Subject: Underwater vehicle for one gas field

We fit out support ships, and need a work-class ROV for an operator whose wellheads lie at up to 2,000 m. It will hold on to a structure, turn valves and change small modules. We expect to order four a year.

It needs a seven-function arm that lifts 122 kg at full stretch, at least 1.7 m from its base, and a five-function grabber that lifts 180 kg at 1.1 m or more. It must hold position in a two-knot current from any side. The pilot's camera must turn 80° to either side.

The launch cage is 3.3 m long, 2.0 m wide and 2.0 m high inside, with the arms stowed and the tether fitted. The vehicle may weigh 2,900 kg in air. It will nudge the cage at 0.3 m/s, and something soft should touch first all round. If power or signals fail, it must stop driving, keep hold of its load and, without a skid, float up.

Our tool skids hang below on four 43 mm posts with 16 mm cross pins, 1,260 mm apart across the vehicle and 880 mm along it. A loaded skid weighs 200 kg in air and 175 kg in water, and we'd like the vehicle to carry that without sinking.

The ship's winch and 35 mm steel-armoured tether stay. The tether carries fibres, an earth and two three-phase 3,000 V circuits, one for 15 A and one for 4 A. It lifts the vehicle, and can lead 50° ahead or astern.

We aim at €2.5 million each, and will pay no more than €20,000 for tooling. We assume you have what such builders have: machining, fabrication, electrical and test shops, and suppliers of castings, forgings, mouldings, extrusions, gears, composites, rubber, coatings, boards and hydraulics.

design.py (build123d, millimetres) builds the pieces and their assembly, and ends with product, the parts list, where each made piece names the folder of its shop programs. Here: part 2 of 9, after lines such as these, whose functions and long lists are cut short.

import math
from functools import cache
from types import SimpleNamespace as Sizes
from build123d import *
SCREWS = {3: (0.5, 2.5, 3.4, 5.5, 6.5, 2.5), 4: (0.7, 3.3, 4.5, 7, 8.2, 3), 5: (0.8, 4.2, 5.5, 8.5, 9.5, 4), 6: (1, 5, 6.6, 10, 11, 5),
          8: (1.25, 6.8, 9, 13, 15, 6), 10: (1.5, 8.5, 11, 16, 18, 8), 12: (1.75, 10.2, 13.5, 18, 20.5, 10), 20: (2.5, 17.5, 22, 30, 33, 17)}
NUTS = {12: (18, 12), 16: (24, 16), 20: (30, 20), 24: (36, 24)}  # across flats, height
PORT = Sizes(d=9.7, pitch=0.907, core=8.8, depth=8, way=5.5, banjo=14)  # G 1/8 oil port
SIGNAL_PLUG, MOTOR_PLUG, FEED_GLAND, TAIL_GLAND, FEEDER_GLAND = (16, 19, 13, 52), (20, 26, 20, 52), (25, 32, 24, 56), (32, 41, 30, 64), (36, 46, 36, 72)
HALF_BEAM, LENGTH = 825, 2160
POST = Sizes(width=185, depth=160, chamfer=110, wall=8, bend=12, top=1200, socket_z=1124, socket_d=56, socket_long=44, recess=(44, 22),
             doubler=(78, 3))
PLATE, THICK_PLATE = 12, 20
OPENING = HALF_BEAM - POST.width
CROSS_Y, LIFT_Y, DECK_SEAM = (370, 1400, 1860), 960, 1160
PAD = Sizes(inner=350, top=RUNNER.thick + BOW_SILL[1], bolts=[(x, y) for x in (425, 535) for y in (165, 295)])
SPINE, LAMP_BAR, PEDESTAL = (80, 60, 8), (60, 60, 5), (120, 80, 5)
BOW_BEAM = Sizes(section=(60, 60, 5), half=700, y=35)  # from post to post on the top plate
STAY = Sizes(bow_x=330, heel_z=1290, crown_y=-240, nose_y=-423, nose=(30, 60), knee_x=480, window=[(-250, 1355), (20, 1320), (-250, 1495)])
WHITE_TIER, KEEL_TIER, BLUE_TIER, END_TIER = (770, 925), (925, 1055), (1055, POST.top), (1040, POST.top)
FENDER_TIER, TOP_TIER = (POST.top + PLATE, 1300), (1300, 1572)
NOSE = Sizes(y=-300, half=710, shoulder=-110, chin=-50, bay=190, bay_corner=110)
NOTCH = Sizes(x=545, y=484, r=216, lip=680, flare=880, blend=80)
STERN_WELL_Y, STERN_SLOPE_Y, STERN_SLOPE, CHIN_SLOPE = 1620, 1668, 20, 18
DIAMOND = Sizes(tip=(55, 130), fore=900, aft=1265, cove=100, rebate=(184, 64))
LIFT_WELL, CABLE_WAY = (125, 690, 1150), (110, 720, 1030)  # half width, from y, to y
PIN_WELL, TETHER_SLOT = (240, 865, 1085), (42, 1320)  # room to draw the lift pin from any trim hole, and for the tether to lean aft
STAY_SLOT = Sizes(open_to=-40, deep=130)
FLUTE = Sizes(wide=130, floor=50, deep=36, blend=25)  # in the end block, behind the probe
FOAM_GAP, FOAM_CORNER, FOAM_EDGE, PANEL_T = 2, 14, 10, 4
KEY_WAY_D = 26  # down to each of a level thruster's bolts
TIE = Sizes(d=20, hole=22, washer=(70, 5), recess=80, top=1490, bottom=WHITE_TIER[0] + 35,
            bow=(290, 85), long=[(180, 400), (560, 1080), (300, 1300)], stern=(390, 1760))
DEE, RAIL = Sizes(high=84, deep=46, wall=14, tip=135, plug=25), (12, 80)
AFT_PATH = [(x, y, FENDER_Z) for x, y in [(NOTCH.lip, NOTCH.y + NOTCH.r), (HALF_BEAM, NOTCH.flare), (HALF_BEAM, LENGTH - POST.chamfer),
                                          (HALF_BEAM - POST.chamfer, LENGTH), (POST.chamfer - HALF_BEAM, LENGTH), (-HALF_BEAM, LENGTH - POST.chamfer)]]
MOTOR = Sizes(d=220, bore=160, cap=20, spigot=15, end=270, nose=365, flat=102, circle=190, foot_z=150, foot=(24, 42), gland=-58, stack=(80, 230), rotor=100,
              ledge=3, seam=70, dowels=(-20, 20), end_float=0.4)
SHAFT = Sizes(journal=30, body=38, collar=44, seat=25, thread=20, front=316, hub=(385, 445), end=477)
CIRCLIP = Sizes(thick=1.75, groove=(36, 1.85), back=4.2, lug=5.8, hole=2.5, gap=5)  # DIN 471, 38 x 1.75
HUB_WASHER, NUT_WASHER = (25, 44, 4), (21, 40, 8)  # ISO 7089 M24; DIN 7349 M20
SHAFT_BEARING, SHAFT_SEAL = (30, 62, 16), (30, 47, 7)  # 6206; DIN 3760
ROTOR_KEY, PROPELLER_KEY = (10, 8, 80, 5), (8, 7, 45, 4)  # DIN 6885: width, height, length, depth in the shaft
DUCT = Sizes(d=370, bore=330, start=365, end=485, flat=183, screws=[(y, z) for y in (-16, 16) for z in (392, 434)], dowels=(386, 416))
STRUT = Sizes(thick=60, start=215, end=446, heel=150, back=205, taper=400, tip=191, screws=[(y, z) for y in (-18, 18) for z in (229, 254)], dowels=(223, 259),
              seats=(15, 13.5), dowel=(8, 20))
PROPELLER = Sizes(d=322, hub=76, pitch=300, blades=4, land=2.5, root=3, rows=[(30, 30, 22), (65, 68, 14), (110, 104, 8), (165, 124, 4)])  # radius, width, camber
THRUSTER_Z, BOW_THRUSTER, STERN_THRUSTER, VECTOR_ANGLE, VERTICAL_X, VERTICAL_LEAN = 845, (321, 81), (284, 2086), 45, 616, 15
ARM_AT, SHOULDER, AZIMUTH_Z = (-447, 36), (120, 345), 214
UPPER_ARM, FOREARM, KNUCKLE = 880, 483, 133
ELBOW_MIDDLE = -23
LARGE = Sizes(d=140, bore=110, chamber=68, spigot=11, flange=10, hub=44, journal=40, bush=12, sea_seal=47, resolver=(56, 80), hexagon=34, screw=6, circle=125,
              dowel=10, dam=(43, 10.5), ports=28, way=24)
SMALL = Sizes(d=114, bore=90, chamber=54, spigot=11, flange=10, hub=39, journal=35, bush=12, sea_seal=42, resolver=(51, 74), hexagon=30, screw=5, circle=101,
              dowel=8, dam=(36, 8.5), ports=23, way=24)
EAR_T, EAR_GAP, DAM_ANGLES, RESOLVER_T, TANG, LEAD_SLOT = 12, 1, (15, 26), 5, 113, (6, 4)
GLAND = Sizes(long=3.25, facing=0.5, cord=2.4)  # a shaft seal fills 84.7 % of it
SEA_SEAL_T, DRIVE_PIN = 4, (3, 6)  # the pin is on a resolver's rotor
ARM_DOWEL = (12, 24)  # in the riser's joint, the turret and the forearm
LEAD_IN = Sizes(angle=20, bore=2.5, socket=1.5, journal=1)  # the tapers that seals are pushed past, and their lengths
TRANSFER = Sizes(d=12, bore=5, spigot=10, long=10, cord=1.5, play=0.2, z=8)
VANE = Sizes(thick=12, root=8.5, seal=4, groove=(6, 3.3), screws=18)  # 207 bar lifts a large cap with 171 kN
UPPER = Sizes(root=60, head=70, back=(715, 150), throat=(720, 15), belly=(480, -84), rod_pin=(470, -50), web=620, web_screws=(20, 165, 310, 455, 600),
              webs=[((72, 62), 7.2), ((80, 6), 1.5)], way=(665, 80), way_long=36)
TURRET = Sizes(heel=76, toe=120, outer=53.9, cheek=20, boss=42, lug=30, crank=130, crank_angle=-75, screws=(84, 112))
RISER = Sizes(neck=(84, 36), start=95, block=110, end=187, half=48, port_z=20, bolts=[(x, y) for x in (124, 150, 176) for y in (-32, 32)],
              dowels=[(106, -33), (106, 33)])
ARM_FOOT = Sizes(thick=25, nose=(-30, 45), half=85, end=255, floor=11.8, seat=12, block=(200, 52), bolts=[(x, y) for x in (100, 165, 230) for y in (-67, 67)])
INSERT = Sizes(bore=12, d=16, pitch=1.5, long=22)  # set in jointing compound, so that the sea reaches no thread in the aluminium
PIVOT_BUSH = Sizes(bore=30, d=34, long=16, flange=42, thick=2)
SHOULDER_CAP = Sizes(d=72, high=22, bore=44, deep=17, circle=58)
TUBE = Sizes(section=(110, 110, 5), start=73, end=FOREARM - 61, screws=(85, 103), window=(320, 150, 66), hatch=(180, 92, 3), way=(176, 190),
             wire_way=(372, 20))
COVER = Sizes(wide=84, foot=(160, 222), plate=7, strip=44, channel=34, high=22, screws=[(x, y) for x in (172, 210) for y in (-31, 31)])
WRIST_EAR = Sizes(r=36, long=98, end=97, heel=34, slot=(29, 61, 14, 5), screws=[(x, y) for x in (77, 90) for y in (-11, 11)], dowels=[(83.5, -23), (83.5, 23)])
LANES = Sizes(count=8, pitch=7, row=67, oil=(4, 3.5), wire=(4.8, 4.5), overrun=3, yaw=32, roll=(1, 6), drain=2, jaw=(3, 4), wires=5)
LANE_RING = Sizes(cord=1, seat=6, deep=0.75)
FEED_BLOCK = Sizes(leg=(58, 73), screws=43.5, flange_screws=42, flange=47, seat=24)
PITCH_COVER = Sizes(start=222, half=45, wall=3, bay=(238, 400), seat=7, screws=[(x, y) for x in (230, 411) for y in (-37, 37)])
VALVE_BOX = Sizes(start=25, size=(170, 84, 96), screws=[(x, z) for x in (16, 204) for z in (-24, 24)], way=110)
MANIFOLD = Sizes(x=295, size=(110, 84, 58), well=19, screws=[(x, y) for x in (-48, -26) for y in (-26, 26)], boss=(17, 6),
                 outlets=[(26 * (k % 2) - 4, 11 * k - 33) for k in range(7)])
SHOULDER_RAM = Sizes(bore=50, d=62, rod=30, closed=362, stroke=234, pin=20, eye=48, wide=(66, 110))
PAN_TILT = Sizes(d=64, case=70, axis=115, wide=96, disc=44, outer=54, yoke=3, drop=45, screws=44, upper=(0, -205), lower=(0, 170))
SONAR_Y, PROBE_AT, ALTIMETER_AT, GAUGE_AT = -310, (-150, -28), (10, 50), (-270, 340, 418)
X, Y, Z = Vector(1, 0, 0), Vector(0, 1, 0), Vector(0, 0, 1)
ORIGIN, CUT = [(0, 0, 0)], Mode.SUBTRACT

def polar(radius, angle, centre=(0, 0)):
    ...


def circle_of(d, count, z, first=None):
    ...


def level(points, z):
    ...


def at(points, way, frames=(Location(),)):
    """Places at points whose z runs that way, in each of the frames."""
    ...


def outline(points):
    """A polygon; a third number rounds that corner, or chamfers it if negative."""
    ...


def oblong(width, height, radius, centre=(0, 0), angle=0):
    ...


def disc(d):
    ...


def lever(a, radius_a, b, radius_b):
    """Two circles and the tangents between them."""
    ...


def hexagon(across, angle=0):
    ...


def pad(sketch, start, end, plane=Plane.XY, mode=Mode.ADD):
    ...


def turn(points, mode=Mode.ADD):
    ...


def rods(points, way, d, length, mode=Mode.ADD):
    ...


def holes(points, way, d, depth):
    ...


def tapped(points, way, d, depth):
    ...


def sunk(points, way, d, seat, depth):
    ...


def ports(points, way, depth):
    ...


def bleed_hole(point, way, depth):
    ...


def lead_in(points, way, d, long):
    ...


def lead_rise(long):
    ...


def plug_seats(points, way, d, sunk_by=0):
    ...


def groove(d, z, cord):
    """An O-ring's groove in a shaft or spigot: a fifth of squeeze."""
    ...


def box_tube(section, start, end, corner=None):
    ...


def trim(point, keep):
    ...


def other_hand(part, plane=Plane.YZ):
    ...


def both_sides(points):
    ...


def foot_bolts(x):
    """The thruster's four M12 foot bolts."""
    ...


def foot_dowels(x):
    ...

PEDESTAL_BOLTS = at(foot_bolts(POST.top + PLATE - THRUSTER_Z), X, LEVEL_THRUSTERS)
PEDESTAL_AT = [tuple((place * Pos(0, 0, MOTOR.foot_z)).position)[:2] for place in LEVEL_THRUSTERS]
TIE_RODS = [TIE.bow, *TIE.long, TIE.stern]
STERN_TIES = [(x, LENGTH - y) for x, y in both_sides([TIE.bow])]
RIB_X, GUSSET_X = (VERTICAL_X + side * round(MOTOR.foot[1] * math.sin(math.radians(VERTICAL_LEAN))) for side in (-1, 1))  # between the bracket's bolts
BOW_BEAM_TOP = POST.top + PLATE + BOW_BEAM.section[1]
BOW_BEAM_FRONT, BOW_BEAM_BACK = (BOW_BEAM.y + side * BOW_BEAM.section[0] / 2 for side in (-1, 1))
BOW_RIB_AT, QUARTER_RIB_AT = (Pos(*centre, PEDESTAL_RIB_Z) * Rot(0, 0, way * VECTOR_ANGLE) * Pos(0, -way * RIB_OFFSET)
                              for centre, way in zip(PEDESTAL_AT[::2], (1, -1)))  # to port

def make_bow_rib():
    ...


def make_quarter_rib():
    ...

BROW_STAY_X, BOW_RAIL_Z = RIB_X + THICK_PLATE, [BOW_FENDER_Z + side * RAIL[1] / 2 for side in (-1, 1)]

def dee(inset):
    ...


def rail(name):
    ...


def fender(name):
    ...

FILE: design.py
@cache
def make_knee_rail():
    return rail("Knee")


@cache
def make_knee_rail_mirrored():
    return other_hand(make_knee_rail(), Plane.XY)


@cache
def make_knee_fender():
    return fender("Knee")


@cache
def make_knee_fender_mirrored():
    return other_hand(make_knee_fender(), Plane.XY)


@cache
def make_cheek_rail():
    return rail("Cheek")


@cache
def make_cheek_fender():
    return fender("Cheek")


@cache
def make_flare_rail():
    return rail("Flare")


@cache
def make_flare_fender():
    return fender("Flare")


@cache
def make_side_rail():
    return rail("Side")


@cache
def make_side_fender():
    return fender("Side")


@cache
def make_quarter_rail():
    return rail("Quarter")


@cache
def make_quarter_fender():
    return fender("Quarter")


@cache
def make_stern_rail():
    return rail("Stern")


@cache
def make_stern_fender():
    return fender("Stern")


@cache
def make_brow_rail():
    return rail("Brow")


@cache
def make_brow_fender():
    return fender("Brow")


@cache
def make_temple_rail():
    return rail("Temple")


@cache
def make_temple_fender():
    return fender("Temple")


@cache
def make_fender_tip():
    """The D section's moulded end cap: a bullet, whose plug is bonded into the hollow."""
    middle = -RAIL[0] - DEE.deep + DEE.high / 2
    with BuildPart() as piece:
        with BuildSketch(Plane((0, middle, 0), X, Z)):
            Ellipse(DEE.tip, DEE.high / 2)
            Rectangle(DEE.tip, DEE.high, align=Align.MIN, mode=Mode.INTERSECT)
        revolve(axis=Axis((0, middle, 0), X))
        trim((0, 0, 0), -Y)
        pad(dee(DEE.wall), -DEE.plug, 0, Plane.YZ)
    return piece.part


# Buoyancy blocks. Each function gives the port block

def foam_outline(points):
    return outline([(*p, FOAM_CORNER)[:3] for p in points])


def wells(low, high, blended=True):
    """The side notch, whose aft lip is blended into the flank; the stern well; the tie rods' holes."""
    pad(lever((NOTCH.x, NOTCH.y), NOTCH.r, (2 * HALF_BEAM, NOTCH.y), NOTCH.r), low, high, mode=CUT)
    lip = [edge for edge in edges().filter_by(Axis.Z) if abs(edge.center().Y - NOTCH.y - NOTCH.r) < 0.01 and edge.center().X > NOTCH.x + 1]
    if lip and blended:
        fillet(lip, NOTCH.blend)
    holes([(0, STERN_WELL_Y, low)], Z, 2 * NOTCH.r, high - low)
    holes(level(TIE_RODS, low), Z, TIE.hole, high - low)


SPINE_GAP, BAY_BACK = SPINE[0] / 2 + FOAM_GAP, PAN_TILT.upper[1] + NOSE.bay  # the pilot camera sweeps a radius of 183 when it is fully tilted
FORE_PLAN = [(NOSE.bay, NOSE.y), (NOSE.half, NOSE.y), (HALF_BEAM, NOSE.shoulder), (HALF_BEAM, NOTCH.y - 1), (SPINE_GAP + PLATE, NOTCH.y - 1),
             (SPINE_GAP + PLATE, BAY_BACK), (NOSE.bay, BAY_BACK, NOSE.bay_corner)]
AFT_EDGE = [(LIFT_WELL[0], LIFT_WELL[1]), (SPINE_GAP + THICK_PLATE, LIFT_WELL[1]), (SPINE_GAP + THICK_PLATE, NOTCH.y + 1), (NOTCH.x - 38, NOTCH.y + 1),
            *(p[:2] for p in AFT_PATH[1:4]), (1, LENGTH)]
AFT_PLAN = [*AFT_EDGE, (1, LIFT_WELL[2]), (LIFT_WELL[0], LIFT_WELL[2])]
AFT_TOP_PLAN = [*AFT_EDGE, (1, TETHER_SLOT[1]), TETHER_SLOT, (TETHER_SLOT[0], LIFT_WELL[2]), (LIFT_WELL[0], LIFT_WELL[2]), (LIFT_WELL[0], PIN_WELL[2]),
                (PIN_WELL[0], PIN_WELL[2]), (PIN_WELL[0], PIN_WELL[1]), (LIFT_WELL[0], PIN_WELL[1])]
FOAM_SLOT = THICK_PLATE + 2 * FOAM_GAP


def stay_slot(x, end):
    """From the bow aft, for a stay that ends there."""
    return oblong(FOAM_SLOT, 2 * (end + FOAM_SLOT / 2 - NOSE.y), 11, (x, NOSE.y))


def upper_plan(points):
    """The plan of a block that drops in behind the fender rails."""
    with BuildSketch() as sketch:
        add(foam_outline(points))
        offset(amount=-1)
    return sketch.sketch


def top_foam(plan):
    with BuildPart() as piece:
        pad(upper_plan(plan), *TOP_TIER)
        wells(*TOP_TIER)
        fillet(piece.faces().sort_by(Axis.Z)[-1].outer_wire().edges(), FOAM_EDGE)
        holes([p.position for p in PEDESTAL_BOLTS], Z, KEY_WAY_D, TOP_TIER[1])
        holes(level(TIE_RODS, TIE.top), Z, TIE.recess, TOP_TIER[1])
        trim((0, STERN_SLOPE_Y, TOP_TIER[1]), (0, *polar(-1, 90 - STERN_SLOPE)))
    return piece.part


def fender_foam(plan, pockets, slots):
    """It lies on the top plate: the pockets pass over beams and ribs, and the slots over what is taller."""
    with BuildPart() as piece:
        pad(upper_plan(plan), *FENDER_TIER)
        wells(*FENDER_TIER)
        holes([p.position for p in PEDESTAL_BOLTS], Z, KEY_WAY_D, TOP_TIER[1])
        for pocket in pockets:
            pad(pocket, FENDER_TIER[0], BOW_BEAM_TOP + FOAM_GAP, mode=CUT)
        for slot in slots:
            pad(slot, *FENDER_TIER, mode=CUT)
        holes(level(STERN_TIES, FENDER_TIER[0]), Z, 40, 16)
        trim((0, NOSE.chin, FENDER_TIER[0]), (0, *polar(1, 90 - CHIN_SLOPE)))
    return piece.part


def rib_pocket(place, rib):
    size = rib.bounding_box()
    middle = (place * Pos(size.center())).position
    return oblong(size.size.X + FOAM_SLOT, FOAM_SLOT, 11, (middle.X, middle.Y), place.orientation.Z)


@cache
def make_bow_top_foam():
    with BuildPart() as piece:
        add(top_foam(FORE_PLAN))
        pad(stay_slot(BROW_STAY_X, STAY_SLOT.open_to), *TOP_TIER, mode=CUT)
        for x, end in ((BROW_STAY_X, POST.depth), (STAY.bow_x, BOW_BEAM_BACK)):
            pad(stay_slot(x, end), TOP_TIER[0], TOP_TIER[0] + STAY_SLOT.deep, mode=CUT)
    return piece.part


@cache
def make_bow_top_foam_mirrored():
    return other_hand(make_bow_top_foam())


@cache
def make_aft_top_foam():
    return top_foam(AFT_TOP_PLAN)


@cache
def make_aft_top_foam_mirrored():
    return other_hand(make_aft_top_foam())


@cache
def make_chin_foam():
    pockets = [oblong(2 * BOW_BEAM.half + 30, BOW_BEAM.section[0] + 2 * FOAM_GAP, 11, (0, BOW_BEAM.y)), oblong(FOAM_SLOT, NOTCH.y, 0, (RIB_X, BOW_BEAM.y + NOTCH.y / 2)),
               rib_pocket(BOW_RIB_AT, make_bow_rib())]
    return fender_foam(FORE_PLAN, pockets, [stay_slot(BROW_STAY_X, POST.depth), stay_slot(STAY.bow_x, BOW_BEAM_BACK)])


@cache
def make_chin_foam_mirrored():
    return other_hand(make_chin_foam())


@cache
def make_fender_foam():
    pockets = [rib_pocket(QUARTER_RIB_AT, make_quarter_rib())]
    return fender_foam(AFT_PLAN, pockets, [oblong(FOAM_SLOT, STERN_WELL_Y - LIFT_Y, 0, (0, (STERN_WELL_Y + LIFT_Y) / 2))])


@cache
def make_fender_foam_mirrored():
    return other_hand(make_fender_foam())


KEEL_EDGE = [(1, CABLE_WAY[2]), (CABLE_WAY[0], CABLE_WAY[2]), (CABLE_WAY[0], CABLE_WAY[1]), (1, CABLE_WAY[1])]
PANEL_X, PANEL_END = HALF_BEAM - PANEL_T, POST.depth + 5
PANEL_FLARE = [(NOTCH.lip - PANEL_T, NOTCH.y + NOTCH.r), (PANEL_X, NOTCH.flare)]


@cache
def make_panel_foam():
    with BuildPart() as piece:
        pad(outline([(1, PANEL_END), (PANEL_X, PANEL_END), (PANEL_X, NOTCH.y), (PANEL_FLARE[0][0], NOTCH.y), *PANEL_FLARE, (PANEL_X, LENGTH - PANEL_END),
                     (1, LENGTH - PANEL_END), *((x, y, FOAM_CORNER) for x, y in KEEL_EDGE)]), *BLUE_TIER)
        wells(*BLUE_TIER, blended=False)
        for centre, side in zip(PEDESTAL_AT[::2], (1, -1)):
            pad(oblong(PEDESTAL[0] + 8, PEDESTAL[1] + 8, 11, centre, side * VECTOR_ANGLE), *BLUE_TIER, mode=CUT)
    return piece.part


@cache
def make_end_foam():
    with BuildPart() as piece:
        pad(oblong(2 * (OPENING - FOAM_GAP), POST.depth - 8, FOAM_CORNER, (0, TIE.bow[1])), *END_TIER)
        for side in (-1, 1):
            pad(oblong(190, 150, 40, (side * (PEDESTAL_AT[0][0] + PEDESTAL_AT[2][0]) / 2, PEDESTAL_AT[0][1] - 4)), *END_TIER, mode=CUT)
        pad(oblong(*DIAMOND.rebate, FOAM_CORNER, (0, POST.depth)), END_TIER[0], KEEL_TIER[1] + FOAM_GAP, mode=CUT)  # over the keel's tip
        face = TIE.bow[1] - (POST.depth - 8) / 2
        flank = [(FLUTE.wide, face - 1), (FLUTE.wide, face), (FLUTE.wide / 2, face, FLUTE.blend), (FLUTE.floor / 2, face + FLUTE.deep, FLUTE.blend)]
        pad(outline([(PROBE_AT[0] + side * x, *rest) for side in (1, -1) for x, *rest in flank[::side]]), *END_TIER, mode=CUT)
        holes(level(both_sides([TIE.bow]), END_TIER[0]), Z, TIE.hole, POST.top)
    return piece.part


def diamond(aft):
    return foam_outline([(1, DIAMOND.tip[1]), DIAMOND.tip, (HALF_BEAM, DIAMOND.fore), (HALF_BEAM, aft), (HALF_BEAM + aft - STERN_WELL_Y, STERN_WELL_Y),
                         (1, STERN_WELL_Y), *KEEL_EDGE])


@cache
def make_keel_foam():
    with BuildPart() as piece:
        pad(diamond(DIAMOND.aft + DIAMOND.cove), *KEEL_TIER)
        wells(*KEEL_TIER)
        trim((HALF_BEAM, DIAMOND.aft, KEEL_TIER[0]), (-1, -1, DIAMOND.cove / (KEEL_TIER[1] - KEEL_TIER[0] - 6)))  # leans out over the stern thruster
    return piece.part


@cache
def make_keel_foam_mirrored():
    return other_hand(make_keel_foam())


@cache
def make_white_foam():
    with BuildPart() as piece:
        pad(diamond(DIAMOND.aft), *WHITE_TIER)
        wells(*WHITE_TIER)
        for z, way in zip(WHITE_TIER, (Z, -Z)):  # in both faces, so that one block serves either side
            holes(level(TIE.long, z), way, TIE.recess, TIE.bottom - WHITE_TIER[0])
    return piece.part


@cache
def make_foam_washer():
    return ring(TIE.d + 1, *TIE.washer)


def panel(length):
    with BuildPart() as piece:
        pad(oblong(length, BLUE_TIER[1] - BLUE_TIER[0] - 1, 0, (length / 2, 0)), 0, PANEL_T)
    return piece.part


@cache
def make_side_panel():
    return panel(LENGTH - PANEL_END - NOTCH.flare)


@cache
def make_flare_panel():
    return panel(math.dist(*PANEL_FLARE))


@cache
def make_cheek_panel():
    return panel(NOTCH.y - NOTCH.r - PANEL_END)


# Thruster

STRUT_DOWELS = [(MOTOR.flat, 0, z) for z in STRUT.dowels] + [(DUCT.flat, 0, z) for z in DUCT.dowels]


def strut_dowel_holes(points, way, spare=1):
    d, long = STRUT.dowel
    holes(points, way, d, long / 2 + spare)


@cache
def make_motor_housing():
    """The stator is bonded in against the ledge."""
    inner, outer, ledge, behind = MOTOR.bore / 2, MOTOR.d / 2, MOTOR.bore / 2 - MOTOR.ledge, MOTOR.cap + MOTOR.spigot + 5
    with BuildPart() as piece:
        turn([(inner, MOTOR.cap, -1), (outer, MOTOR.cap, -1), (outer, MOTOR.end, -1), (inner, MOTOR.end, -1), (inner, MOTOR.stack[0]), (ledge, MOTOR.stack[0]),
              (ledge, behind), (inner, behind)])
        groove(MOTOR.d, MOTOR.seam, 2.25)
        trim((MOTOR.flat, 0, 0), -X)
        tapped(circle_of(MOTOR.circle, 4, MOTOR.cap), Z, 8, 18)
        tapped(circle_of(MOTOR.circle, 4, MOTOR.end), -Z, 8, 18)
        holes(foot_bolts(MOTOR.flat), -X, 12, 18)
        holes(foot_bolts(MOTOR.flat), -X, SCREWS[12][1], 21)
        holes(foot_dowels(MOTOR.flat), -X, 8, 14)
        tapped([(MOTOR.flat, y, z) for y, z in STRUT.screws], -X, 10, 14.5)
        strut_dowel_holes(STRUT_DOWELS[:2], -X)
    return piece.part


MOTOR_PORT = (*polar(MOTOR.gland, -40), 0)  # a compensator keeps the oil inside just above the sea's pressure
BACK_BLEED, NOSE_BLEED, BLEED_SEAT = (70, 0, 0), (-38, 0, MOTOR.nose - 12), 16  # on top of a level motor, and of an upright one


@cache
def make_motor_back_cap():
    spigot, top = MOTOR.bore / 2 - 0.04, MOTOR.cap + MOTOR.spigot
    seat, floor = SHAFT_BEARING[1] / 2, top - SHAFT_BEARING[2] - MOTOR.end_float  # H7: the outer ring slides, so the balls are never nipped
    with BuildPart() as piece:
        turn([(0, 0), (MOTOR.d / 2, 0, -4), (MOTOR.d / 2, MOTOR.cap, -1), (spigot, MOTOR.cap), (spigot, top, -1), (seat, top, -1), (seat, floor),
              (seat - 4, floor), (seat - 4, floor - 2), (0, floor - 2)])
        groove(MOTOR.bore, MOTOR.cap + MOTOR.spigot / 2, 3)
        sunk(circle_of(MOTOR.circle, 4, 0), Z, 8, 9, MOTOR.cap)
        holes([(MOTOR.gland, 0, 0)], Z, MOTOR_PLUG[0], top)
        ports([MOTOR_PORT], Z, top)
        bleed_hole(BACK_BLEED, Z, top)
    return piece.part


@cache
def make_motor_nose():
    spigot, low, shoulder = MOTOR.bore / 2 - 0.04, MOTOR.end - MOTOR.spigot, MOTOR.end + MOTOR.cap
    seat, floor, seal = SHAFT_BEARING[1] / 2, SHAFT.front + SHAFT_BEARING[2], MOTOR.nose - SHAFT_SEAL[2] - 1
    with BuildPart() as piece:
        turn([(60, low), (spigot, low, -1), (spigot, MOTOR.end), (MOTOR.d / 2, MOTOR.end, -1), (MOTOR.d / 2, shoulder, -4), (82, shoulder), (40, MOTOR.nose),
              (SHAFT_SEAL[1] / 2, MOTOR.nose, -1), (SHAFT_SEAL[1] / 2, seal), (21.5, seal), (21.5, floor), (seat, floor), (seat, SHAFT.front),
              (48, SHAFT.front)])
        groove(MOTOR.bore, MOTOR.end - MOTOR.spigot / 2, 3)
        sunk(circle_of(MOTOR.circle, 4, shoulder), -Z, 8, 9, MOTOR.cap)
        pad(lever(NOSE_BLEED[:2], BLEED_SEAT / 2, (-MOTOR.d / 2, 0), BLEED_SEAT / 2), NOSE_BLEED[2], MOTOR.nose, mode=CUT)
        bleed_hole(NOSE_BLEED, -Z, NOSE_BLEED[2] - SHAFT.front)
    return piece.part


def key_outline(key, z=0):
    return lever((0, z - (key[2] - key[0]) / 2), key[0] / 2, (0, z + (key[2] - key[0]) / 2), key[0] / 2)


KEY_SEATS = [(ROTOR_KEY, SHAFT.body / 2, sum(MOTOR.stack) / 2), (PROPELLER_KEY, SHAFT.seat / 2, sum(SHAFT.hub) / 2)]


@cache
def make_propeller_shaft():
    back, journal, body, seat, thread = MOTOR.cap + MOTOR.spigot, SHAFT.journal / 2 + 0.005, SHAFT.body / 2 - 0.02, SHAFT.seat / 2 - 0.01, SHAFT.thread / 2
    (clip, stop), neck, shoulder = MOTOR.stack, SHAFT.hub[1] - 1, SHAFT.hub[0] - HUB_WASHER[2]
    with BuildPart() as piece:
        turn([(0, back - 16), (journal, back - 16, -1), (journal, back), (body, back, -0.5), (body, stop), (SHAFT.collar / 2, stop),
              (SHAFT.collar / 2, stop + 10),
              (body, stop + 10), (body, SHAFT.front), (journal, SHAFT.front), (journal, shoulder, -0.3), (seat, shoulder), (seat, neck - 5, -0.5),
              (thread - 1.8, neck - 5), (thread - 1.8, neck), (thread, neck), (thread, SHAFT.end, -1.6), (0, SHAFT.end)])
        pad(disc(SHAFT.collar) - disc(CIRCLIP.groove[0]), clip - CIRCLIP.groove[1], clip, mode=CUT)
        for key, radius, z in KEY_SEATS:
            pad(key_outline(key, z), radius - key[3], radius, Plane.YZ, CUT)
    return piece.part


def keyway(key, radius, low, high):
    reach = radius - key[3] + key[1] + 0.3
    pad(oblong(reach, key[0], 0, (reach / 2, 0)), low, high, mode=CUT)


def blade_section(radius, width, camber):
    """A lens that rises across the blade by the propeller's pitch; it thrusts alike both ways."""
    rise, land = width / 2 * PROPELLER.pitch / (2 * math.pi * radius), PROPELLER.land / 2
    with BuildSketch(Plane.YZ.offset(radius)) as sketch:
        with BuildLine():
            faces = [Spline((-width / 2, side * land - rise), (0, side * (land + camber / 2)), (width / 2, side * land + rise)) for side in (1, -1)]
            Line(faces[0] @ 0, faces[1] @ 0)
            Line(faces[0] @ 1, faces[1] @ 1)
        make_face()
    return sketch.sketch


def propeller_casting(stock=0):
    with BuildPart() as piece:
        blade = loft([blade_section(*row) for row in PROPELLER.rows], mode=Mode.PRIVATE)
        add([blade.rotate(Axis.Z, 45 + 360 * k / PROPELLER.blades) for k in range(PROPELLER.blades)])
        Cylinder(PROPELLER.hub / 2, SHAFT.hub[1] - SHAFT.hub[0] + 2 * stock)
        Cylinder(PROPELLER.d / 2, PROPELLER.d, mode=Mode.INTERSECT)
        hub = piece.faces().filter_by(GeomType.CYLINDER).sort_by(SortBy.AREA)[-1]
        fillet([edge for root in hub.inner_wires() for edge in root.edges() if edge.length > 4 * PROPELLER.land], PROPELLER.root)
    return piece.part


@cache
def make_propeller():
    half = (SHAFT.hub[1] - SHAFT.hub[0]) / 2
    with BuildPart() as piece:
        add(propeller_casting())
        holes([(0, 0, half)], -Z, SHAFT.seat, 2 * half)
        keyway(PROPELLER_KEY, SHAFT.seat / 2, -half, half)
    return piece.part


@cache
def make_duct():
    inner, outer = DUCT.bore / 2, DUCT.d / 2
    with BuildPart() as piece:
        turn([(inner + 11, DUCT.start, 4), (outer, DUCT.start, 4), (outer, DUCT.end - 45, 100), (inner + 10, DUCT.end, 2), (inner + 3, DUCT.end, 2),
              (inner, DUCT.end - 30, 100), (inner, DUCT.start + 24, 40)])
        trim((DUCT.flat, 0, 0), -X)
        tapped([(DUCT.flat, y, z) for y, z in DUCT.screws], -X, 8, 12)
        strut_dowel_holes(STRUT_DOWELS[2:], -X)
    return piece.part


@cache
def make_duct_strut():
    """Two dowels in each foot centre the duct on the propeller; four screws in each carry its thrust."""
    toe, end = MOTOR.end - 2, STRUT.end
    with BuildPart() as piece:
        pad(outline([(MOTOR.flat, STRUT.start), (MOTOR.flat, toe), (118, toe, 9), (DUCT.flat, DUCT.start - 12, 20), (DUCT.flat, end), (STRUT.tip, end, 5),
                     (STRUT.back, STRUT.taper, 60), (STRUT.back, DUCT.start - 35, 30), (STRUT.heel, toe, 9), (STRUT.heel, STRUT.start, 3)]), -STRUT.thick / 2,
                     STRUT.thick / 2, Plane.XZ)
        sunk([(STRUT.heel, y, z) for y, z in STRUT.screws], -X, 10, STRUT.seats[0], STRUT.heel - MOTOR.flat)
        sunk([(STRUT.back, y, z) for y, z in DUCT.screws], -X, 8, STRUT.seats[1], STRUT.back - DUCT.flat)
        strut_dowel_holes(STRUT_DOWELS, X, 3)
    return piece.part


@cache
def make_stator():
    inner, outer, (low, high) = MOTOR.rotor / 2 + 1, MOTOR.bore / 2 - 0.03, MOTOR.stack
    with BuildPart() as piece:
        turn([(inner, low), (inner + 4, low), (inner + 4, low - 20, 6), (outer - 6, low - 20, 6), (outer - 6, low), (outer, low), (outer, high),
              (outer - 6, high), (outer - 6, high + 20, 6), (inner + 4, high + 20, 6), (inner + 4, high), (inner, high)])
    return piece.part


@cache
def make_rotor():
    with BuildPart() as piece:
        turn([(SHAFT.body / 2, MOTOR.stack[0]), (MOTOR.rotor / 2, MOTOR.stack[0]), (MOTOR.rotor / 2, MOTOR.stack[1]), (SHAFT.body / 2, MOTOR.stack[1], -0.6)])
        keyway(ROTOR_KEY, SHAFT.body / 2, *MOTOR.stack)
    return piece.part


def parallel_key(key):
    with BuildPart() as piece:
        pad(key_outline(key), 0, key[1], Plane.YZ)
    return piece.part


# Vane actuators: the axis is z; the dam lies toward +x of the housing, the vane toward +x of the shaft

def half_housing(size):
    return size.chamber / 2 + size.spigot


def half_joint(size):
    """From the actuator's middle to the inside of an ear."""
    return half_housing(size) + size.flange + EAR_GAP


def vane_drum(size, tang, width):
    """A bored drum with a tang toward +x, tapped for its two caps."""
    half = half_housing(size)
    with BuildSketch() as plan:
        Circle(size.d / 2, align=Align.CENTER)
        add(oblong(tang, width, 3, (tang / 2, 0)))
        fillet([v for v in plan.vertices() if abs(abs(v.Y) - width / 2) < 0.01 and v.X < size.d / 2], 12)
    pad(plan.sketch, -half, half)
    holes([(0, 0, half)], -Z, size.bore, 2 * half)
    for side in (-1, 1):
        tapped(circle_of(size.circle, VANE.screws, side * half), -side * Z, size.screw, 2 * size.screw + 3)
        lead_in([(0, 0, side * half)], -side * Z, size.bore, LEAD_IN.bore)


def tang_ports(size, tang, z):
    return [(tang, side * size.ports, z) for side in (-1, 1)]


def oil_way(size, tang):
    """How deep a drilling from the tang's end must be, to open into the chamber beside the dam."""
    return tang - math.floor(math.sqrt((size.bore / 2) ** 2 - (size.ports + PORT.way) ** 2))


def dam_dowels(size, z):
    return [(size.dam[0], side * size.dam[1], z) for side in (-1, 1)]


def lane(k):
    """How far lane k lies from a ported ear's middle."""
    return LANES.pitch * (k - (LANES.count - 1) / 2)


def lane_drills(k):
    return LANES.wire if k == LANES.wires else LANES.oil


def elbow_way(start, corner, end, k):
    """Two drillings of lane k that meet at a corner, and need no plug."""
    for mouth, d, overrun in zip((start, end), lane_drills(k), (LANES.overrun, 0)):
        way = Vector(corner) - Vector(mouth)
        holes([mouth], way, d, way.length + overrun)


def ring_seats(points, way):
    holes(points, way, LANE_RING.seat, LANE_RING.deep)


def drive_pin_x(size):
    """Where the resolver's rotor is pinned to an ear, in the shaft's axes."""
    return -size.resolver[0] / 2 - 2


def forearm_housing(size, tang, screws, dowels):
    """Four dowels through the forearm's walls carry the tang's loads; the screws draw the walls onto it."""
    inner, (dowel_d, dowel_long) = TUBE.section[0] - 2 * TUBE.section[2] - 0.1, ARM_DOWEL
    with BuildPart() as piece:
        vane_drum(size, tang, inner)
        holes(tang_ports(size, tang, TRANSFER.z), -X, TRANSFER.spigot, TRANSFER.long + 2)
        lead_in(tang_ports(size, tang, TRANSFER.z), -X, TRANSFER.spigot, LEAD_IN.socket)
        holes(tang_ports(size, tang, TRANSFER.z), -X, SCREWS[6][2], oil_way(size, tang))
        for side in (-1, 1):
            tapped([(x, side * inner / 2, z) for x, z in screws], -side * Y, 8, 14)
            holes([(x, side * inner / 2, z) for x, z in dowels], -side * Y, dowel_d, dowel_long)
    return piece.part


ELBOW_SCREWS, ELBOW_DOWELS = [(x, z) for x in TUBE.screws for z in (-18, 18)], [(sum(TUBE.screws) / 2, z) for z in (-34, 34)]
PITCH_SCREWS, PITCH_DOWELS = ([(TUBE.screws[0] - 6, side * z) for side in (-1, 1)] for z in (12, 27))
PITCH_TANG, YAW_TANG = TANG - 20, KNUCKLE - SMALL.d / 2 - 1.5


@cache
def make_elbow_housing():
    return forearm_housing(LARGE, TANG, ELBOW_SCREWS, ELBOW_DOWELS)


@cache
def make_pitch_housing():
    return forearm_housing(SMALL, PITCH_TANG, PITCH_SCREWS, PITCH_DOWELS)


@cache
def make_azimuth_housing():
    half, (neck, waist) = half_housing(LARGE), RISER.neck
    flange = [(LARGE.d / 2, waist), (neck, waist, 11), (RISER.start, RISER.half, 5), (RISER.end, RISER.half, 8)]
    with BuildPart() as piece:
        vane_drum(LARGE, RISER.block, 2 * waist)
        pad(outline([*flange, *((p[0], -p[1], *p[2:]) for p in flange[::-1])]), -half, half)
        pad(oblong(RISER.end, LARGE.d, 0, (RISER.block + RISER.end / 2, 0)), 0, half, mode=CUT)
        holes(level(RISER.bolts, 0), -Z, SCREWS[12][2], half)
        holes(level(RISER.dowels, -half), Z, ARM_DOWEL[0], 14)
        ports(tang_ports(LARGE, RISER.block, RISER.port_z), -X, oil_way(LARGE, RISER.block))
    return piece.part


# In the yaw housing's axes. Six lanes turn toward the feed block, each past the end of the one before; the last two feed the yaw itself
YAW_ROW = KNUCKLE - LANES.row
FEED_LANES = [(LANES.pitch * (LANES.wires - k), k) for k in range(LANES.wires + 1)]
YAW_WAYS = [(YAW_TANG, side * LANES.yaw, lane(k)) for side, k in ((1, LANES.count - 2), (-1, LANES.count - 1))]
YAW_CROSSING = (YAW_ROW, -half_joint(SMALL), lane(LANES.count - 1))
FEED_SCREWS = [(YAW_ROW, side * FEED_BLOCK.screws) for side in (-1, 1)]


@cache
def make_yaw_housing():
    half, face = half_joint(SMALL), half_housing(SMALL)
    with BuildPart() as piece:
        vane_drum(SMALL, YAW_TANG, 2 * half)
        for side in (-1, 1):
            tapped([(KNUCKLE - x, side * half, z) for x, z in WRIST_EAR.screws], -side * Y, 6, 12)
            holes([(KNUCKLE - x, side * half, z) for x, z in WRIST_EAR.dowels], -side * Y, 10, 12)
        for y, k in FEED_LANES:
            elbow_way((YAW_ROW, half, lane(k)), (YAW_ROW, y, lane(k)), (YAW_ROW, y, -face), k)
        holes([(YAW_ROW, half, YAW_WAYS[0][2])], -Y, LANES.oil[0], half - LANES.yaw + LANES.overrun)
        holes([YAW_CROSSING], Y, LANES.oil[0], 2 * half)
        holes(YAW_WAYS, -X, LANES.oil[1], YAW_TANG - SMALL.hub / 2)
        plug_seats(YAW_WAYS, -X, 5)
        plug_seats([YAW_CROSSING], Y, 5)
        tapped(level(FEED_SCREWS, -face), Z, 4, 8.5)
    return piece.part


def vane_cap(size):
    """From the chamber outward its bore takes the shaft seal, the bush and the sea seal. Either cap's recess will take the resolver."""
    lip, seat, spigot, step = size.journal / 2 + 0.3, size.hub / 2, size.bore / 2 - 0.02, size.flange - SEA_SEAL_T
    floor, (inner, outer) = GLAND.long + size.bush - size.spigot, size.resolver
    with BuildPart() as piece:
        turn([(seat, -size.spigot), (spigot, -size.spigot), (spigot, 0), (size.d / 2, 0), (size.d / 2, size.flange, -1),  # the chamber's edges stay sharp
              (size.sea_seal / 2, size.flange, -0.3), (size.sea_seal / 2, step), (lip, step), (lip, floor), (seat, floor)])
        groove(size.bore, -size.spigot / 2, 3)
        pad(disc(outer) - disc(inner - 2), size.flange - RESOLVER_T, size.flange, mode=CUT)
        sunk(circle_of(size.circle, VANE.screws, size.flange), -Z, size.screw, size.screw + 0.2, size.flange)
        holes(dam_dowels(size, -size.spigot), Z, size.dowel, 9)  # reamed: the two caps carry the dam's side load
        pad(oblong(size.d - inner, LEAD_SLOT[0], 0, (size.d / 2, 0)), size.flange - LEAD_SLOT[1], size.flange, mode=CUT)  # for the resolver's lead
    return piece.part


def groove_corner(size):
    """Where the floors of the seal's groove meet, at the vane's tip."""
    return size.bore / 2 - VANE.groove[1], size.chamber / 2 - VANE.groove[1]


def vane_shaft(size):
    """Shaft and vane are one piece; the seal's groove runs round the vane's three edges, from hub to hub."""
    journal, half, neck, end = size.journal / 2, size.chamber / 2 - 0.05, half_joint(size), half_joint(size) + EAR_T
    (tip, edge), radius, pilot = groove_corner(size), VANE.groove[0] / 2, size.journal / 2 - lead_rise(LEAD_IN.journal)
    stub = [(journal, neck - LEAD_IN.journal), (pilot, neck), (pilot, end), (0, end)]
    with BuildPart() as piece:
        pad(eased(disc(size.hub) + oblong(size.bore, VANE.thick, 0, (size.bore / 2, 0)), VANE.root), -half, half)
        Cylinder(size.bore / 2 - 0.05, size.chamber, rotation=(0, 0, 180), mode=Mode.INTERSECT)
        turn([*stub, *((r, -z) for r, z in stub[::-1])])
        holes([(0, 0, end)], -Z, size.way, 2 * end)
        pad(oblong(10, 2 * radius, 0, (tip + 5, 0)), -half, half, mode=CUT)
        for side in (-1, 1):
            pad(lever((size.hub / 2 + radius, 0), radius, (size.bore, 0), radius), side * edge, side * half, mode=CUT)
            pad(oblong(size.hub, size.hub, 0) - hexagon(size.hexagon - 0.04), side * neck, side * end, mode=CUT)
    return piece.part


def vane_seal(size):
    """A U cut from NBR 90 sheet. Its square corners fill those of the chamber, and it is squeezed by 0.7 as the dam's seal is."""
    (tip, edge), root = groove_corner(size), size.hub / 2 - 0.2
    side = [(tip, edge), (root, edge), (root, edge + VANE.seal), (tip + VANE.seal, edge + VANE.seal)]
    with BuildPart() as piece:
        pad(outline([*side, *((x, -z) for x, z in side[::-1])]), -VANE.seal / 2, VANE.seal / 2, Plane.XZ)
    return piece.part


def resolver_rotor(size):
    """It turns round the sea seal's boss, driven by its pin in the ear."""
    with BuildPart() as piece:
        add(inner_ring(*size.resolver, RESOLVER_T - 0.5))
        rods([(drive_pin_x(size), 0, RESOLVER_T - 0.5)], Z, DRIVE_PIN[0] + 0.012, DRIVE_PIN[1])
    return piece.part


def dam_section(size, inset):
    """The chamber's section through the dam's middle, less that much all round."""
    return oblong((size.bore - size.hub) / 2 - 2 * inset, size.chamber - 2 * inset, 0, ((size.bore + size.hub) / 4, 0))


def dam(size):
    """An endless seal in its groove bears on the hub, the bore and both caps."""
    half, (root, rim) = size.chamber / 2 - 0.02, (Vector(polar(d / 2, angle)) for d, angle in zip((size.hub, size.bore), DAM_ANGLES))
    flank = [root - (rim - root) / 4, rim + (rim - root) / 2]
    with BuildPart() as piece:
        pad(outline([(p.X, side * p.Y) for side in (-1, 1) for p in flank[::-side]]), -half, half)
        Cylinder(size.bore / 2 - 0.02, size.chamber, rotation=(0, 0, 180), mode=Mode.INTERSECT)
        Cylinder(size.hub / 2 + 0.05, size.chamber, rotation=(0, 0, 180), mode=CUT)
        pad(dam_section(size, -1) - dam_section(size, VANE.groove[1]), -VANE.groove[0] / 2, VANE.groove[0] / 2, Plane.XZ, CUT)
        holes(dam_dowels(size, half), -Z, size.dowel, 2 * half)
    return piece.part


def dam_seal(size):
    """Cut from NBR 90 sheet. It is squeezed by 0.7, four times what a cap bulges under full pressure."""
    with BuildPart() as piece:
        pad(dam_section(size, VANE.groove[1] - VANE.seal) - dam_section(size, VANE.groove[1]), -VANE.seal / 2, VANE.seal / 2, Plane.XZ)
    return piece.part


@cache
def make_large_dam_seal():
    return dam_seal(LARGE)


@cache
def make_small_dam_seal():
    return dam_seal(SMALL)


@cache
def make_large_vane_seal():
    return vane_seal(LARGE)


@cache
def make_small_vane_seal():
    return vane_seal(SMALL)


@cache
def make_large_vane_cap():
    return vane_cap(LARGE)


@cache
def make_small_vane_cap():
    return vane_cap(SMALL)


@cache
def make_large_vane_shaft():
    return vane_shaft(LARGE)


@cache
def make_small_vane_shaft():
    return vane_shaft(SMALL)


@cache
def make_large_dam():
    return dam(LARGE)


@cache
def make_small_dam():
    return dam(SMALL)


def thrust_washer(size):
    """It covers the resolver, whose pin passes through it."""
    with BuildPart() as piece:
        add(ring(size.journal + 0.2, size.resolver[1] + 8, EAR_GAP))
        holes([(drive_pin_x(size), 0, 0)], Z, DRIVE_PIN[0] + 0.4, EAR_GAP)
    return piece.part


@cache
def make_large_thrust_washer():
    return thrust_washer(LARGE)


@cache
def make_small_thrust_washer():
    return thrust_washer(SMALL)


# Seven-function arm

RISER_Z = (PAD.top + ARM_FOOT.thick, AZIMUTH_Z - half_housing(LARGE))
TURRET_PIN = polar(TURRET.crank, TURRET.crank_angle, SHOULDER)
TURRET_SCREWS = [(x, side * (TURRET.outer - TURRET.cheek / 2)) for x in TURRET.screws for side in (-1, 1)]
TURRET_DOWELS = [(sum(TURRET.screws) / 2, y) for _, y in TURRET_SCREWS[:2]]  # they carry the lower ear's shear, 42 kN at the shoulder's peak


@cache
def make_arm_foot():
    """Its x points aft, under the azimuth housing's tang."""
    foot = ARM_FOOT
    edge = [(*foot.nose, 25), (RISER.neck[0], foot.half, 25), (foot.end, foot.half, 15)]
    with BuildPart() as piece:
        pad(outline([*edge, *((x, -y, r) for x, y, r in edge[::-1])]), PAD.top, RISER_Z[0])
        pad(oblong(foot.block[0] - RISER.start, 2 * foot.block[1], 8, ((RISER.start + foot.block[0]) / 2, 0)), *RISER_Z)
        pad(lever((0, 0), COVER.channel / 2, (foot.end, 0), COVER.channel / 2), PAD.top + foot.floor, RISER_Z[1], mode=CUT)  # holds the swivel's stem, and leads its lines aft
        holes(level(RISER.bolts, RISER_Z[1]), -Z, INSERT.d, INSERT.long + 2)
        holes(level(RISER.bolts, RISER_Z[1]), -Z, INSERT.d - INSERT.pitch, INSERT.long + 12)
        holes(level(RISER.dowels, RISER_Z[1]), -Z, ARM_DOWEL[0], 14)
        sunk(level(foot.bolts, RISER_Z[0]), -Z, 12, foot.seat, foot.thick)
    return piece.part


def turret_ear(screwed):
    corner = (TURRET.toe, TURRET.outer, 6) if screwed else (TURRET.heel + 24, TURRET.outer)
    side = [(-44, 44, 43), (20, TURRET.outer, 60), corner]
    with BuildPart() as piece:
        pad(outline([*side, *((p[0], -p[1], *p[2:]) for p in side[::-1])]), 0, EAR_T)
        pad(hexagon(LARGE.hexagon), 0, EAR_T, mode=CUT)
        if screwed:
            holes(level(TURRET_SCREWS, 0), Z, SCREWS[8][2], EAR_T)
            holes(level(TURRET_DOWELS, 0), Z, ARM_DOWEL[0], EAR_T)
        else:
            holes([(drive_pin_x(LARGE), 0, 0)], Z, DRIVE_PIN[0], EAR_T)
    return piece.part


@cache
def make_turret_top():
    return turret_ear(False)


@cache
def make_turret_bottom():
    return turret_ear(True)


@cache
def make_turret_cheek():
    low, high, half = AZIMUTH_Z - half_joint(LARGE), AZIMUTH_Z + half_joint(LARGE), TURRET.cheek / 2
    with BuildPart() as piece:
        with BuildSketch() as side:
            add(outline([(TURRET.heel, low), (TURRET.toe, low), polar(TURRET.lug, -40, TURRET_PIN), SHOULDER, (TURRET.heel + 32, SHOULDER[1]),
                         (TURRET.heel + 32, high, 7), (TURRET.heel, high)]))
            add(lever(SHOULDER, TURRET.boss, TURRET_PIN, TURRET.lug))
        pad(side.sketch, -half, half, Plane.XZ)
        pad(oblong(80, 24, 7, (TURRET.heel - 8, high + 12)), -half, half, Plane.XZ, CUT)  # takes the top ear
        holes([(SHOULDER[0], half, SHOULDER[1])], -Y, PIVOT_BUSH.bore, TURRET.cheek)
        holes([(TURRET_PIN[0], half, TURRET_PIN[1])], -Y, SHOULDER_RAM.pin, TURRET.cheek)
        tapped([(x, 0, low) for x in TURRET.screws], Z, 8, 19)
        holes([(TURRET_DOWELS[0][0], 0, low)], Z, ARM_DOWEL[0], ARM_DOWEL[1] - EAR_T + 4)
    return piece.part


WEB_PLACES = [Pos(*start) * Rot(0, 0, angle) for start, angle in UPPER.webs]
WEB_SCREWS = [polar(x, angle, start) for start, angle in UPPER.webs for x in UPPER.web_screws]
ELBOW_VANE = 180 + ELBOW_MIDDLE
DUCT_COVER_ANGLE = math.degrees(math.atan2(UPPER.way[1], UPPER.way[0] - UPPER_ARM))
DUCT_COVER_LONG = math.dist(UPPER.way, (UPPER_ARM, 0))
DUCT_COVER_SCREWS = [(x, y) for x in (50, 170) for y in (-29, 29)]
DUCT_COVER_PLACE = Pos(UPPER_ARM, 0, half_joint(LARGE) + EAR_T) * Rot(0, 0, DUCT_COVER_ANGLE)

def upper_arm_plate(side):
    inner, outer, head = side * half_joint(LARGE), side * (half_joint(LARGE) + EAR_T), (UPPER_ARM, 0)
    with BuildPart() as piece:
        with BuildSketch() as plan:
            with BuildLine():
                root = ThreePointArc(*(polar(UPPER.root, angle) for angle in (97, 180, 267)))
                crown = ThreePointArc(*(polar(UPPER.head, angle, head) for angle in (-120, -30, 65)))
                FilletPolyline(root @ 1, UPPER.belly, UPPER.throat, crown @ 0, radius=40)
                FilletPolyline(crown @ 1, UPPER.back, root @ 0, radius=40)
            make_face()
        pad(plan.sketch, inner, outer)
        for relief in ([(70, -45), (250, -54), (290, -6), (70, -10)], [(275, -55), (425, -62), (425, -2), (315, -5)],
                       [(120, 24), (330, 30), (370, 82), (120, 52)], [(355, 30), (625, 38), (625, 114), (395, 85)]):
            pad(outline([(x, y, 7) for x, y in relief]), outer, outer - 2 * side, mode=CUT)
        pad(Pos(head) * hexagon(LARGE.hexagon, ELBOW_VANE), inner, outer, mode=CUT)
        holes([(0, 0, outer)], -side * Z, PIVOT_BUSH.d, EAR_T)
        holes([(*UPPER.rod_pin, outer)], -side * Z, SHOULDER_RAM.pin, EAR_T)
        holes(circle_of(SHOULDER_CAP.circle, 3, outer), -side * Z, 4, EAR_T)
        sunk(level(WEB_SCREWS, outer), -side * Z, 6, 6, EAR_T)
        if side > 0:
            pad(lever(UPPER.way, COVER.channel / 2, polar(-UPPER.way_long, DUCT_COVER_ANGLE, UPPER.way), COVER.channel / 2), inner, outer, mode=CUT)
            holes([p.position for p in at(DUCT_COVER_SCREWS, Z, [DUCT_COVER_PLACE])], -Z, 5, EAR_T)
        else:
            holes([(*polar(drive_pin_x(LARGE), ELBOW_VANE, head), outer)], Z, DRIVE_PIN[0], EAR_T)
    return piece.part


@cache
def make_upper_arm_port_plate():
    return upper_arm_plate(-1)


@cache
def make_upper_arm_starboard_plate():
    return upper_arm_plate(1)


def web(length, half, screws, d):
    """A plate between two side plates, tapped in both edges."""
    pad(oblong(length, EAR_T, 0, (length / 2, 0)), -half, half)
    for side in (-1, 1):
        tapped([(x, 0, side * half) for x in screws], -side * Z, d, 16)


@cache
def make_belly_web():
    with BuildPart() as piece:
        web(UPPER.web, half_joint(LARGE), UPPER.web_screws, 6)
        pad(oblong(150, 56, 20, (340, 0)), -EAR_T, EAR_T, Plane.XZ, CUT)  # for the cylinder's hoses
    return piece.part


@cache
def make_back_web():
    with BuildPart() as piece:
        web(UPPER.web, half_joint(LARGE), UPPER.web_screws, 6)
        holes([(x, EAR_T / 2, z) for x, z in VALVE_BOX.screws], -Y, 6, EAR_T)
        holes([(VALVE_BOX.way, EAR_T / 2, 0)], -Y, 60, EAR_T)
    return piece.part


@cache
def make_shoulder_pin():
    radius, half = PIVOT_BUSH.bore / 2, half_joint(LARGE) + EAR_T + 2
    with BuildPart() as piece:
        turn([(0, -half - 12), (6, -half - 12, -0.5), (6, -half), (radius - 0.02, -half, -1), (radius - 0.02, -TURRET.outer + 1),
              (radius + 0.025, -TURRET.outer + 2),
              (radius + 0.025, TURRET.outer - 2), (radius - 0.02, TURRET.outer - 1), (radius - 0.02, half, -1), (0, half)])
    return piece.part


@cache
def make_shoulder_cap():
    cap = SHOULDER_CAP
    with BuildPart() as piece:
        turn([(0, cap.deep), (cap.bore / 2, cap.deep), (cap.bore / 2, 0, -0.5), (cap.d / 2, 0), (cap.d / 2, cap.high, -2), (0, cap.high)])
        sunk(circle_of(cap.circle, 3, cap.high), -Z, 4, 6, cap.high)
        holes([(cap.d / 2, 0, 8)], -X, 3.2, (cap.d - cap.bore) / 2 + 1)  # for the resolver's lead
    return piece.part


def plain_pin(d, length):
    with BuildPart() as piece:
        turn([(0, -length / 2), (d / 2 + 0.02, -length / 2, -1), (d / 2 + 0.02, length / 2, -1), (0, length / 2)])
    return piece.part


def headed_pin(d, grip, thread):
    """The head bears on z = 0, the nut on z = -grip."""
    radius, root, end = d / 2 - 0.025, 0.41 * thread, -grip - NUTS[thread][1] - 3
    with BuildPart() as piece:
        turn([(0, 8), (d / 2 + 6, 8, -1), (d / 2 + 6, 0), (radius, 0), (radius, 6 - grip, -0.5), (root, 6 - grip), (root, -grip), (thread / 2, -grip),
              (thread / 2, end, -1.5), (0, end)])
        for side in (-1, 1):  # spanner flats
            pad(oblong(10, 2 * d, 0, (side * (d / 2 + 7), 0)), 2, 8, mode=CUT)
    return piece.part


@cache
def make_turret_pin():
    return plain_pin(SHOULDER_RAM.pin, 2 * TURRET.outer)


@cache
def make_upper_arm_pin():
    return headed_pin(SHOULDER_RAM.pin, 2 * (half_joint(LARGE) + EAR_T), 16)


HATCH_SCREWS = [(TUBE.window[0] + x, y) for x in (-80, 0, 80) for y in (-39.5, 39.5)]
TUBE_SCREWS = ELBOW_SCREWS + [(FOREARM - x, z) for x, z in PITCH_SCREWS]
TUBE_DOWELS = ELBOW_DOWELS + [(FOREARM - x, z) for x, z in PITCH_DOWELS]


@cache
def make_forearm():
    half, wall = TUBE.section[0] / 2, TUBE.section[2]
    with BuildPart() as piece:
        box_tube(TUBE.section, TUBE.start, TUBE.end)
        pad(oblong(*TUBE.window[1:], 10, (TUBE.window[0], 0)), -half, 0, mode=CUT)
        pad(lever((0, 0), 7, (TANG, 0), 7), -half, 0, mode=CUT)  # for the elbow resolver's lead
        for side in (-1, 1):
            holes([(x, side * half, z) for x, z in TUBE_SCREWS], -side * Y, SCREWS[8][2], wall)
            holes([(x, side * half, z) for x, z in TUBE_DOWELS], -side * Y, ARM_DOWEL[0], wall)
        holes(level(HATCH_SCREWS, -half), Z, 4, wall)
        holes([(MANIFOLD.x + x, y, half) for x, y in MANIFOLD.screws], -Z, SCREWS[6][2], wall)
        holes([(MANIFOLD.x + x, y, half) for x, y in MANIFOLD.outlets], -Z, MANIFOLD.boss[0] + 1, wall)
        holes([(TUBE.wire_way[0], 0, half)], -Z, TUBE.wire_way[1], wall)
        holes(level(PITCH_COVER.screws, half), -Z, 5, wall)
        holes(level(COVER.screws, -half), Z, 5, wall)
        pad(lever((TUBE.way[0], 0), COVER.channel / 2, (TUBE.way[1], 0), COVER.channel / 2), -half, 0, mode=CUT)
    return piece.part


@cache
def make_forearm_hatch():
    with BuildPart() as piece:
        pad(oblong(*TUBE.hatch[:2], 8, (TUBE.window[0], 0)), 0, TUBE.hatch[2])
        holes(level(HATCH_SCREWS, 0), Z, SCREWS[4][2], TUBE.hatch[2])
    return piece.part


def hose_channel(length, low):
    """The raised strip that leads hoses and wires away from a joint's axis."""
    pad(lever((0, 0), COVER.strip / 2, (length, 0), COVER.strip / 2), 1, COVER.high)
    pad(lever((0, 0), COVER.channel / 2, (length, 0), COVER.channel / 2), low, COVER.high - 3, mode=CUT)


@cache
def make_elbow_cover():
    half, foot = COVER.wide / 2, -EAR_T - EAR_GAP
    with BuildPart() as piece:
        pad(outline([(-half, -half, half - 1), (COVER.foot[1], -half, 6), (COVER.foot[1], half, 6), (-half, half, half - 1)]), foot, COVER.plate)
        pad(oblong(2 * COVER.foot[0], 2 * COVER.wide, 0), foot, 1, mode=CUT)  # the upper arm's plate passes under it
        hose_channel(TUBE.way[1], foot)
        sunk(level(COVER.screws, COVER.plate), -Z, 5, 5, COVER.high)
    return piece.part


@cache
def make_upper_arm_cover():
    with BuildPart() as piece:
        pad(lever((0, 0), 36, (DUCT_COVER_LONG, 0), 36), 0, COVER.plate)
        hose_channel(DUCT_COVER_LONG, 0)
        sunk(level(DUCT_COVER_SCREWS, COVER.plate), -Z, 5, 4, COVER.plate)
    return piece.part


OIL_LANES = [k for k in range(LANES.count) if k != LANES.wires]
WRIST_LANES = sorted([*LANES.roll, *LANES.jaw, LANES.drain])
EAR_FACE = half_joint(SMALL) + EAR_T
